To: Product design
Subject: Kick-off, 96-well filter plate with receiver

Drug-discovery labs measure how fast dissolved compounds cross a thin barrier. They need a single-use 96-well filter plate, closed below by 0.45 µm track-etched polycarbonate film (fixed by their assay), nesting in a matching receiver plate. We plan 200,000 sets a year.

**Use**
- Users coat the film with a trace of oil in volatile solvent, put 150 µL of buffer above and 300 µL below, nest the plates for up to 16 hours at 15 to 37 °C, then part and sample them.
- Upper wells hold at least 300 µL. Open film is at least 0.24 cm² a well.
- Nested, the film is wetted from below and the two liquid levels differ by 3 mm at most.
- Lower liquid stays at least 2 mm below any edge it could cross. A leaking film must not flood a neighbour.
- Evaporation from below must be restrained.
- A plate turned end for end must not seat. Parting takes under 2 N.
- Readers look up through the receiver. Receivers are stored stacked, without scratching the viewing area.

**Fits**
- Receiver footprint 127.76 x 85.48 mm, ±0.25 mm; flange 6.10 ±0.38 mm high and at least 1.27 mm wide.
- Wells at 9 mm pitch, A1 centred 14.38 and 11.24 mm from the footprint edges.
- Both plates take our stock lid, which fits bodies 122.5 to 124.5 by 80.5 to 82.3 mm.
- The reader passes 22 mm of nested height. Robots squeeze the receiver's long sides with 10 N.
- Empty set under 75 g.

**Making**
Factory cost should stay under €6 a set, film included. The maker is a moulder of laboratory plastics. The budget covers tools that open in a straight line, without side slides, and one operator for assembly. Sets ship clean, non-sterile and bagged.

# The design

## What the liquid asks for

The liquid sets the heights. The film must dip into 300 µL, the upper 150 µL must stand only slightly higher, and the receiver's dividing walls must rise clear of both the working level and the level after a leak.

Mechanical loads are small. A filled pair weighs about 1.05 N: 63 g of plates and film plus 96 × 0.45 g of liquid. The largest load is the robot's 10 N squeeze.

## Main choices

| Question | Chosen | Alternative | Why it loses |
|---|---|---|---|
| Film | 96 separate discs | One sheet | The tube ends hang 5.1 mm below the dividing wall tops, so a sheet would foul the walls |
| Upper part of receiver well | 8.4 mm square | 8.4 mm round | Leaves about 13 mm² round the tube instead of 24, so a filling error moves the level nearly twice as far |
| Location | Two corner tubes on one long side | Two opposite corners | A half turn swaps opposite corners, so a reversed plate would seat |
| Receiver border | Hollow, ribbed | Solid | Adds about 1,290 mm² × 16 mm × 1.05 g/cm³ = 22 g, breaking the 75 g limit |
| Plastic | Polystyrene | Polycarbonate | Dearer and moulded hotter, for heat resistance this single-use set does not need |

## Stacking the heights

From the bench up:
- The well floor is 0.8 mm thick, with its top at 2.1 mm.
- The tube ends hang at 6.9 mm, 4.8 mm above the floor.
- The dividing walls end at 12 mm.
- The deck rests on a flat land at 17.4 mm.
- The deck is 1.2 mm thick with a 0.5 mm bead, so the nested pair is 19.1 mm high.

About 259 µL fills the receiver well to 8 mm with the tube in place. The other 41 µL spreads over about 24 mm² and reaches 9.7 mm. That wets the film and leaves 2.3 mm below the walls.

Above the film, 150 µL stands 5.1 mm deep, at 12.0 mm. The levels differ by 2.3 mm. If a film leaks, the 450 µL levels out at about 11.0 mm, still 1 mm below the walls.

## Tube and film seat

Each tube tapers outside from 7.6 mm at the deck to 7.3 mm at its end. The bore narrows from 6.3 to 6.08 mm, then draws in to 5.84 mm over the last 0.6 mm. This lip makes the end face 0.73 mm wide. The open film is π/4 × 5.84² = 26.8 mm², or 0.268 cm², and the tube holds about 366 µL to the brim.

The disc is 6.9 mm across. It has a 0.53 mm sealing band and sits 0.2 mm inside the tube's edge, so a small placing error does not leave film sticking out to be scraped. A heated ring melts polystyrene into the pores, which closes the disc's edge without glue.

Webs 0.8 mm thick and 3 mm deep tie neighbouring tubes together under the deck. They hang 2.4 mm above the dividing walls, too far for a small drop to bridge. Raised rings round the mouths keep spills out of neighbouring wells.

## Guiding, keying and stopping

A 1.2 mm, 45° chamfer round the receiver opening catches the outer tubes. Four ribs on each of two corner tubes then enter their wells, whose inner walls rise above the other dividing walls. The ribs begin to centre the plate before the tube ends reach the dividing walls.

Seated, the ribs leave about 0.15 mm of play each way. Shift and turn within that play add up at the far row to no more than about 0.34 mm. The gap from tube to dividing wall is 0.48 mm, so no tube touches.

A reversed plate brings webs over the raised walls. It stands 1.4 mm high along that side. The right way round, the two guided tubes have no webs and the deck reaches the land. That land is the stop, and it closes the shared air space over the lower wells all round. Matching cut corners show the user which way to turn the plate.

## A receiver that can be gripped, read and stacked

The wells are square above and round below, with a flat clear floor and a blended corner. Between the wells the underside is cored up to 7.4 mm; left solid, the crossings between the round parts would be 4.8 mm thick. Above that level they thin from 2.9 to 2.5 mm across.

Twenty ribs tie the 1.2 mm frame to the wells at 18 mm spacing. Take the whole 10 N at the middle of one bay, simply supported at both ribs: 10 × 18 / 4 = 45 N·mm. On a strip 9.9 mm high and 1.2 mm thick that gives about 19 MPa, against roughly 40 MPa for polystyrene.

The ribs' lower edges are seats 1.2 mm above the bench. In a stack they bear on the land below. The well bottoms are at 1.3 mm, so they carry nothing.

## Pieces and how they are made

| Piece | Count | Material | Process | What it asks of the shape |
|---|---|---|---|---|
| Receiver | 1 | Clear medical polystyrene | Injection moulding, parted at the foot's lower edge | Draft on the walls, coring from below, gate away from floors and land |
| Filter plate | 1 | Clear medical polystyrene | Injection moulding, parted at the deck's upper edge | Tapered tubes and bores, flat flash-free tube ends |
| Membrane | 96 | Track-etched polycarbonate | Bought as a roll, punched on the sealing machine | Flat ring on each tube end |

Both tools open in a straight line. In the filter plate's tool, 96 pins draw out through the mouths. The plate shrinks onto them, so they belong in the half that ejects it. At an assumed 30 s a shot, 200,000 shots take about 1,670 hours, so one cavity per plate is enough.

The film is the only bought part, at 19.2 million discs a year.

## Order of assembly

1. Mould both plates, trim the gates, remove dust and static.
2. Lay the filter plate in a fixture, tube ends up.
3. Punch, place and seal the 96 discs.
4. Inspect each well by camera and leak-test at low pressure.
5. Nest the pair and bag it.

## Check against the brief

| Target | Verdict |
|---|---|
| Footprint, flange, pitch, A1 | Met as drawn: 127.76 x 85.48 mm; flange 6.10 mm high and at least 1.77 mm wide, about 1.28 mm of it flat; 9 mm; 14.38 and 11.24 mm. Moulded shrinkage to be measured |
| Stock lid | Met: deck 124.0 x 81.9 mm; receiver corners 123.6 to 124.0 by 81.0 to 81.4 mm |
| Nested height, 22 mm | Met: 19.1 mm |
| Mass, 75 g | Met: 63 g |
| Upper well, 300 µL | Met: about 366 µL |
| Open film, 0.24 cm² | Met: 0.268 cm² |
| Film wetted; level difference, 3 mm | Levels met: film 2.8 mm under, 2.3 mm difference. Air trapped under the flat film to be tested |
| Lower liquid 2 mm below edge | Not shown. Mean level 2.3 mm below, but a wetting liquid climbs more than the 0.3 mm to spare, above all with the plate off centre, where the gap may narrow to as little as 0.48 − 0.34 = 0.14 mm. Needs narrower tubes and higher dividing walls, then a test |
| Leaking film | Mean level 1 mm below the walls. The meniscus may use up all of that in the narrowed gap; to be tested after the same change |
| Reversed plate | Met: stands 1.4 mm high on one side |
| Parting, 2 N | Dry, 0.25 N of weight; wet, an estimated 0.55 N, to be tested |
| 10 N squeeze | Met by calculation: about 19 MPa |
| Reading and stacking | Clear floors, clear of the stack's bearing faces; optical quality to be tested |
| 16 hours at 15 to 37 °C, evaporation | To be tested; the land closes the lower wells, while the upper ones need the lid |
| Oil in volatile solvent | To be tested; many solvents craze polystyrene, so the coating must go on the film only. Even there it can reach the sealed tube end: the buyer must name the solvent, and if it crazes polystyrene the filter plate's plastic must change |
| Cost, €6 | Not costed; served by polystyrene, two straight-pull tools and no fasteners. Moulding, film and sealing to be priced before release |
| One operator for assembly | Not shown; keeping pace with the assumed 30 s shot means sealing and testing 96 discs in 30 s, so the machine's cycle must be worked out |

Open before release:
- Strongly wetting liquids may climb to a wall's top edge, above all with the plate off centre. The tubes must be narrower and the dividing walls higher, with shallower webs to keep their clearance.
- The raised locating walls thin to 0.53 mm and may be hard to fill. The moulder must confirm the filling, or the walls must be thickened.

Trade-offs I accept:
- The set cannot be autoclaved and is not meant for vacuum or centrifuging.
- The deck has no row letters or column numbers, so orientation rests on the cut corners.

design.py (build123d, millimetres) builds the pieces and their assembly, and ends with product, the parts list, where each made piece names the folder of its shop programs. Its other words: bodies: what moves as one, the first standing still; joins: how the copies of a body hold; joints: a tree, each at 0 in the pose drawn; after: joints that move first; loose: taken away before the rest moves; stops: copies that meet at the end of a range; order: each copy with the way it comes from, and how far; show: about six seconds of the product at work; yearly: how many are made in a year; spec: the ratings, loads, sizes and flows of such a product.

FILE: design.py
from itertools import combinations
from math import dist

from build123d import *


# Well array, ANSI/SLAS 4: rows A to H across x, columns 1 to 12 along y
PITCH, ROWS, COLUMNS = 9, 8, 12
SPAN_X, SPAN_Y = (ROWS - 1) * PITCH, (COLUMNS - 1) * PITCH
WELLS = [(i * PITCH - SPAN_X / 2, j * PITCH - SPAN_Y / 2) for i in range(ROWS) for j in range(COLUMNS)]
LOCATING_WELLS = [WELLS[0], WELLS[COLUMNS - 1]]  # both ends of one row, so that a reversed filter plate stands on its webs
DIMPLES = [(side * i * PITCH, side * j * PITCH) for side in (-1, 1) for i, j in ((2, 4), (2, -1), (2, -4))]  # both plates, between four wells
CORNER_CUT = 5.5
DRAFT, WELL_DRAFT = 1, 0.5
ON_BASE = (Align.CENTER, Align.CENTER, Align.MIN)

# Receiver frame
FOOT_W, FOOT_L, FOOT_R = 85.48, 127.76, 3.18  # ANSI/SLAS 1 footprint
FLANGE_H = 6.1  # ANSI/SLAS 3 medium flange
BODY_W, BODY_L, BODY_R, HEIGHT = 81.4, 124, 2, 17.4
WAIST_DEPTH, WAIST_RAMP, WAIST_END, WAIST_SIDE = 1, 3, 50, 92
WALL, LAND_T, EDGE_R = 1.2, 1.4, 0.5
LEAD_IN = 1.2
RIB_T, RIB_DRAFT, RIB_PITCH, RIB_BOTTOM = 0.9, 0.5, 2 * PITCH, 1.2
RIB_SEAT, RIB_SLOPE = 5, 15  # the seat lies across the land of the next receiver in a stack

# Receiver wells. Nested, 300 uL stands 2 mm under the dividing walls, and 1 mm if 150 uL above levels out through the membrane
SQUARE, SQUARE_R, DIVIDER_TOP = 8.4, 2, 12
ROUND_D, FLOOR_D, FLOOR_BLEND = 7.9, 7.75, 0.9
SLOPE_BOTTOM, SLOPE_TOP, SLOPE_D = 6, 8, 10.6  # round to square
FLOOR_Z, FLOOR_T, WELL_WALL = 2.1, 0.8, 0.9
CUP_D, CUP_KNEE, CUP_FOOT_D = 9.6, 3.2, 8.3  # outside, each cup draws in to its rounded bottom
CORED_TO = 7.4  # between the wells, from below
POST_DIMPLE_D, POST_DIMPLE_DEPTH = 1.5, 0.4
LOCATOR_R, LOCATOR_TIP_R, LOCATOR_MOUTH_R, LOCATOR_TOP = 7, 6.8, 4.9, 15.8  # raised walls of two corner wells, their form
LOCATOR_LEAD, LOCATOR_ARC = 0.7, 200  # low enough to miss the membranes of a plate that slides down the lead-in

# Filter plate
DECK_W, DECK_L, DECK_T, DECK_R, DECK_DRAFT = 81.9, 124, 1.2, 0.8, 2
BEAD_W, BEAD_H, BEAD_SLOPE = 1.5, 0.5, 40
RING_D, RING_TOP_D = 8.4, 7.4
DECK_DIMPLE_D, DECK_DIMPLE_DEPTH = 3, 0.3
MOUTH_D = 6.3
LIP_D, LIP_H = 6.08, 0.6  # the bore draws in from here to widen the membrane's seat
BORE_D = 5.84  # 0.268 cm2 of open membrane
TUBE_L, TUBE_ROOT_D, TUBE_TIP_D = 10.5, 7.6, 7.3  # 0.5 clear of the dividing walls, against wicking
WEB_T, WEB_H = 0.8, 3
GUIDE_R, GUIDE_T, GUIDE_H, GUIDE_NOSE = 5, 0.9, 6, 3.5  # centring ribs on two corner tubes
DECK_TOP = TUBE_L + DECK_T
PLATE_H = DECK_TOP + BEAD_H

MEMBRANE_D, MEMBRANE_T = 6.9, 0.025

SKEW, SKEW_AT = 41, (-24, 30, 0)
NEST_STROKE = TUBE_L + MEMBRANE_T
LIFT = 20


def cut_rectangle(width, length):
    with BuildSketch() as outline:
        Rectangle(width, length)
        chamfer(outline.vertices().group_by(Axis.Y)[0], CORNER_CUT)
    return outline.sketch


def body_outline():
    """The receiver's upper wall: set in along each side, proud at the corners, which locate a lid."""
    with BuildSketch() as outline:
        add(cut_rectangle(BODY_W, BODY_L))
        for across, length, angle in ((BODY_W, WAIST_SIDE, 0), (BODY_L, WAIST_END, 90)):
            flat, mouth = length / 2, length / 2 + WAIST_RAMP
            with PolarLocations(across / 2, 2, angle):
                Polygon((0, -mouth), (0, mouth), (-WAIST_DEPTH, flat), (-WAIST_DEPTH, -flat), align=None, mode=Mode.SUBTRACT)
        fillet(outline.vertices(), BODY_R)
    return outline.sketch


def frame_form(wall, top):
    """Foot and upper body, less a wall thickness all round."""
    with BuildPart() as form:
        with BuildSketch():
            RectangleRounded(FOOT_W - 2 * wall, FOOT_L - 2 * wall, FOOT_R - wall)
        extrude(amount=FLANGE_H - wall, taper=DRAFT)
        with BuildSketch(Plane.XY.offset(FLANGE_H - wall)):
            add(body_outline())
            if wall:
                offset(amount=-wall)
        extrude(amount=top - FLANGE_H + wall, taper=DRAFT)
        fillet([e for f in form.faces().filter_by(Plane.XY).sort_by(Axis.Z)[1:] for e in f.outer_wire().edges()], EDGE_R)
    return form.part


def frame_ribs():
    """Ribs from the frame to the wells, on every second dividing wall."""
    with BuildPart() as ribs:
        for plane, count in ((Plane.XZ, ROWS // 2), (Plane.YZ, COLUMNS // 2)):
            with BuildSketch(plane):
                with Locations((0, (HEIGHT + RIB_BOTTOM) / 2)), GridLocations(RIB_PITCH, 0, count, 1):
                    Trapezoid(RIB_T, HEIGHT - RIB_BOTTOM, 90 - RIB_DRAFT, rotation=180)
            extrude(amount=FOOT_L / 2, both=True)
        add(frame_form(WALL / 2, HEIGHT - LAND_T / 2), mode=Mode.INTERSECT)
        with BuildSketch(Plane.XY.offset(RIB_BOTTOM)):
            Rectangle(FOOT_W - 2 * (WALL + RIB_SEAT), FOOT_L - 2 * (WALL + RIB_SEAT))
        extrude(amount=SLOPE_TOP - RIB_BOTTOM, taper=RIB_SLOPE, mode=Mode.SUBTRACT)
    return ribs.part


def well_form(wall, top, corner, *knees):
    """A round well that flares toward the square part, grown by a wall thickness; its side rises from the floor's blended corner."""
    side = [*knees, (ROUND_D / 2 + wall, SLOPE_BOTTOM), (SLOPE_D / 2 + wall, SLOPE_TOP), (SLOPE_D / 2 + wall, top)]
    on_floor = corner - Vector(FLOOR_BLEND + wall / 2, 0)
    on_side = corner + (Vector(side[0]) - corner).normalized() * FLOOR_BLEND
    with BuildPart() as form:
        with BuildSketch(Plane.XZ):
            with BuildLine():
                Bezier(on_floor, corner, on_side)
                Polyline(on_side, *side, (0, top), (0, corner.Y), on_floor)
            make_face()
        revolve(axis=Axis.Z)
    return form.part


def square_form(width, length, wall, bottom, top):
    """A rounded block that widens upward; its sizes hold at the top of the dividing walls."""
    with BuildPart() as form:
        with BuildSketch(Plane.XY.offset(bottom)):
            RectangleRounded(width + 2 * wall, length + 2 * wall, SQUARE_R + wall)
        extrude(amount=top - bottom)
        draft(form.faces().filter_by(Plane.XY, reverse=True), Plane.XY.offset(DIVIDER_TOP), -WELL_DRAFT)
    return form.part


def locator():
    """The raised inner walls of a corner well, with a 45 degree lead-in."""
    with BuildPart() as wall:
        with BuildSketch(Plane.XZ.rotated((0, 0, 45 - LOCATOR_ARC / 2))):
            Polygon((0, DIVIDER_TOP), (LOCATOR_R, DIVIDER_TOP), (LOCATOR_TIP_R, LOCATOR_TOP + LOCATOR_LEAD),
                    (LOCATOR_MOUTH_R + LOCATOR_LEAD, LOCATOR_TOP + LOCATOR_LEAD), (LOCATOR_MOUTH_R, LOCATOR_TOP), (0, LOCATOR_TOP), align=None)
        revolve(axis=Axis.Z, revolution_arc=LOCATOR_ARC)
    return wall.part


def dimples(level, diameter, depth):
    """Round dishes with 45 degree sides, sunk into a face at that level."""
    with BuildPart() as dishes:
        with Locations((0, 0, level - depth)), Locations(DIMPLES):
            Cone(diameter / 2 - depth, diameter / 2, depth, align=ON_BASE)
    return dishes.part


def make_receiver():
    array_w, array_l, ceiling = SPAN_X + SQUARE, SPAN_Y + SQUARE, HEIGHT - LAND_T
    with BuildPart() as well:
        add(well_form(0, HEIGHT, Vector(FLOOR_D / 2, FLOOR_Z)))
        add(square_form(SQUARE, SQUARE, 0, 0, HEIGHT), mode=Mode.INTERSECT)
    with BuildPart() as block:
        with Locations(WELLS):
            add(well_form(WELL_WALL, ceiling, Vector(CUP_FOOT_D / 2, FLOOR_Z - FLOOR_T), (CUP_D / 2, CUP_KNEE)))
        with BuildSketch(Plane.XY.offset(CORED_TO)):
            Rectangle(BODY_W, BODY_L)
        extrude(amount=ceiling - CORED_TO)
        add(square_form(array_w, array_l, WELL_WALL, 0, HEIGHT), mode=Mode.INTERSECT)
    with BuildPart() as locators:
        with Locations(Location(LOCATING_WELLS[0]), Location(LOCATING_WELLS[1], -90)):
            add(locator())
        add(square_form(array_w, array_l, WELL_WALL / 2, 0, HEIGHT), mode=Mode.INTERSECT)
    with BuildPart() as receiver:
        add(frame_form(0, HEIGHT))
        add(frame_form(WALL, ceiling), mode=Mode.SUBTRACT)
        add(frame_ribs())
        add(block.part)
        add(square_form(array_w, array_l, 0, DIVIDER_TOP, HEIGHT), mode=Mode.SUBTRACT)
        chamfer(receiver.faces().sort_by(Axis.Z)[-1].inner_wires().edges(), LEAD_IN)
        add(locators.part)
        with Locations(WELLS):
            add(well.part, mode=Mode.SUBTRACT)
        add(dimples(DIVIDER_TOP, POST_DIMPLE_D, POST_DIMPLE_DEPTH), mode=Mode.SUBTRACT)
    return receiver.part


def bore():
    with BuildPart() as form:
        with BuildSketch(Plane.XZ):
            Polygon((0, 0), (BORE_D / 2, 0), (LIP_D / 2, LIP_H), (MOUTH_D / 2, PLATE_H), (0, PLATE_H), align=None)
        revolve(axis=Axis.Z)
    return form.part


def web():
    """Ties two neighbouring tubes together, too high above the receiver's dividing wall to hold a drop."""
    with BuildPart() as form:
        with BuildSketch(Plane.YZ):
            with Locations((0, TUBE_L - WEB_H / 2)):
                Trapezoid(WEB_T, WEB_H, 90 - DRAFT, rotation=180)
        extrude(amount=PITCH / 4, both=True)
    return form.part


def guide():
    """A tapered rib that centres a tube in one corner of its square well before the tube ends reach the dividing walls."""
    with BuildPart() as form:
        with BuildSketch(Plane.XZ):
            Polygon((BORE_D / 2, TUBE_L), (BORE_D / 2, TUBE_L - GUIDE_H - GUIDE_NOSE),
                    (GUIDE_R, TUBE_L - GUIDE_H), (GUIDE_R, TUBE_L), align=None)
        extrude(amount=GUIDE_T / 2, both=True)
        draft(form.faces().filter_by(Axis.Y) + form.faces().sort_by(Axis.X)[-1:], Plane.XY.offset(TUBE_L), -DRAFT)
    return form.part


def make_filter_plate():
    tied = [well for well in WELLS if well not in LOCATING_WELLS]
    webs = [Location((Vector(a) + Vector(b)) / 2, 90 if a[0] == b[0] else 0) for a, b in combinations(tied, 2) if dist(a, b) == PITCH]
    with BuildPart() as plate:
        with BuildSketch(Plane.XY.offset(DECK_TOP)) as deck:
            add(cut_rectangle(DECK_W, DECK_L))
            fillet(deck.vertices(), DECK_R)
        extrude(amount=-DECK_T)
        draft(plate.faces().filter_by(Plane.XY, reverse=True), Plane.XY.offset(DECK_TOP), -DECK_DRAFT)
        extrude(deck.sketch, amount=BEAD_H, taper=BEAD_SLOPE)
        with BuildPart(mode=Mode.SUBTRACT) as field:
            with BuildSketch(Plane.XY.offset(DECK_TOP)):
                add(cut_rectangle(DECK_W, DECK_L))
                offset(amount=-BEAD_W)
            extrude(amount=BEAD_H)
            draft(field.faces().filter_by(Plane.XY, reverse=True), Plane.XY.offset(DECK_TOP), -BEAD_SLOPE)
        with Locations((0, 0, DECK_TOP)), Locations(WELLS):
            Cone(RING_D / 2, RING_TOP_D / 2, BEAD_H, align=ON_BASE)
        with Locations(WELLS):
            Cone(TUBE_TIP_D / 2, TUBE_ROOT_D / 2, TUBE_L, align=ON_BASE)
        with Locations(webs):
            add(web())
        with Locations(LOCATING_WELLS), PolarLocations(0, 4, 45):
            add(guide())
        with Locations(WELLS):
            add(bore(), mode=Mode.SUBTRACT)
        add(dimples(DECK_TOP, DECK_DIMPLE_D, DECK_DIMPLE_DEPTH), mode=Mode.SUBTRACT)
    return plate.part


def make_membrane():
    with BuildPart() as disc:
        with BuildSketch():
            Circle(MEMBRANE_D / 2)
        extrude(amount=-MEMBRANE_T)
    return disc.part


PLATE_PLACE = Pos(SKEW_AT) * Rot(0, 0, SKEW) * Pos(SKEW_AT).inverse() * Pos(0, 0, HEIGHT + MEMBRANE_T)

if __name__ == "__main__":
    receiver, filter_plate, membrane = make_receiver(), make_filter_plate(), make_membrane()
    assembly = Compound(children=[
        Location() * receiver,  # Receiver-1
        PLATE_PLACE * filter_plate,  # Filter plate-1
        *[PLATE_PLACE * Pos(x, y) * membrane for x, y in WELLS],  # Membrane
    ])

MEMBRANES = [f"Membrane-{n + 1}" for n in range(len(WELLS))]
DECK_EDGE = tuple((PLATE_PLACE * Pos(DECK_W / 2, 0, DECK_TOP)).position)
WELL_MOUTH, WELL_END = (tuple((PLATE_PLACE * Pos(*WELLS[0], z)).position) for z in (DECK_TOP, 1))
BY_DECK = {"grip": "Filter plate-1", "at": DECK_EDGE, "hold": "Receiver-1"}
BY_WAIST = {"grip": "Receiver-1", "at": [BODY_W / 2 - WAIST_DEPTH, -RIB_PITCH, DIVIDER_TOP]}
DRY_N, FILLED_N, WET_PULL_N = 0.25, 0.39, 0.55  # the filter plate empty, with 150 uL a well, and pulling 96 menisci
BUOYANCY_N, DIP = 0.11, 1  # over the last of the stroke the tubes dip into 300 uL a well
MENISCUS = 3  # drawn out this far before it breaks
PAIR_N = 1.05  # both plates, filled

product = {
    "name": "96-well filter plate, 0.45 um polycarbonate, with receiver",
    "yearly": 200000,
    "pieces": {
        "Receiver": {"folder": "receiver", "material": "PS medical", "finish": "clear"},
        "Filter plate": {"folder": "filter_plate", "material": "PS medical", "finish": "clear"},
        "Membrane": {"bought": "track-etched polycarbonate membrane disc 7 mm, 0.45 um pores", "material": "PC", "finish": "clear", "grams": 0.001},
    },
    "bodies": {"receiver": ["Receiver-1"], "filter": ["Filter plate-1", *MEMBRANES]},
    "joins": [[disc, "Filter plate-1", "weld"] for disc in MEMBRANES],
    "joints": [
        {"name": "place", "type": "turn-slide", "on": "receiver", "moves": "filter", "at": SKEW_AT, "axis": [0, 0, 1],
         "range": [-NEST_STROKE, LIFT], "after": {"place.turn": -SKEW}, "loose": True},
    ],
    "stops": [{"joint": "place.slide", "at": -NEST_STROKE, "between": ["Filter plate-1", "Receiver-1"]}],
    "order": [
        {"put": ["Receiver-1"]},
        {"group": "filter", "steps": [{"put": ["Filter plate-1"]}, {"put": MEMBRANES, "from": [0, 0, -1], "travel": 5}]},
        {"put": ["@filter"], "from": [0, 0, 1], "travel": LIFT},
    ],
    "show": [
        {"move": {"place.slide": LIFT}, "seconds": 0.8},
        {"move": {"place.turn": -SKEW}, "seconds": 1.2},
        {"move": {"place.slide": 0}, "seconds": 0.8},
        {"move": {"place.slide": -NEST_STROKE}, "seconds": 1.8},
        {"move": {"place.slide": LIFT}, "seconds": 1.4},
    ],
    "spec": {
        "grams": 63,
        "mates": [["Receiver-1", "SBS plate"], ["Receiver-1", "SBS top"], ["Receiver-1", "wells 96"], ["Filter plate-1", "pitch 9"]],
        "wetted": ["Receiver-1", "Filter plate-1", *MEMBRANES],
        "meets": ["water"],
        "range_c": [15, 37],
        "flows": [{"of": "water", "bar": 0.001, "in": WELL_MOUTH, "out": WELL_END, "bore": BORE_D}],
        "acts": [
            {"act": "lift", "joint": "place.slide", "from": 0, "to": LIFT, **BY_DECK, "by": [],
             "curve": [[0, DRY_N], [LIFT, DRY_N]], "source": "worked"},
            {"act": "pipette into a well", "mate": "tip 200", "at": WELL_MOUTH, "hold": "Filter plate-1", "by": [],
             "curve": [[0, 0], [TUBE_L, 0]], "source": "worked"},
            {"act": "match the cut corners", "joint": "place.turn", "from": 0, "to": -SKEW, **BY_DECK, "by": [],
             "curve": [[0, 0], [-SKEW, 0]], "source": "worked"},
            {"act": "lower into the receiver", "joint": "place.slide", "from": LIFT, "to": -NEST_STROKE, **BY_DECK, "by": [],
             "curve": [[LIFT, -FILLED_N], [DIP - NEST_STROKE, -FILLED_N], [-NEST_STROKE, BUOYANCY_N - FILLED_N]], "source": "worked"},
            {"act": "plate grip", "mate": "plate gripper", **BY_WAIST, "curve": [[0, 0], [0.035, 10]], "source": "worked"},
            {"act": "plate in nest", "mate": "SBS nest", **BY_WAIST, "curve": [[0, -PAIR_N], [FLANGE_H, -PAIR_N]], "source": "worked"},
            {"act": "lift out of the receiver", "joint": "place.slide", "from": -NEST_STROKE, "to": LIFT, **BY_DECK, "by": ["surface tension"],
             "curve": [[-NEST_STROKE, FILLED_N - BUOYANCY_N], [DIP - NEST_STROKE, FILLED_N], [MENISCUS - NEST_STROKE, WET_PULL_N],
                       [DIP + MENISCUS - NEST_STROKE, FILLED_N], [LIFT, FILLED_N]], "source": "worked"},
        ],
    },
}
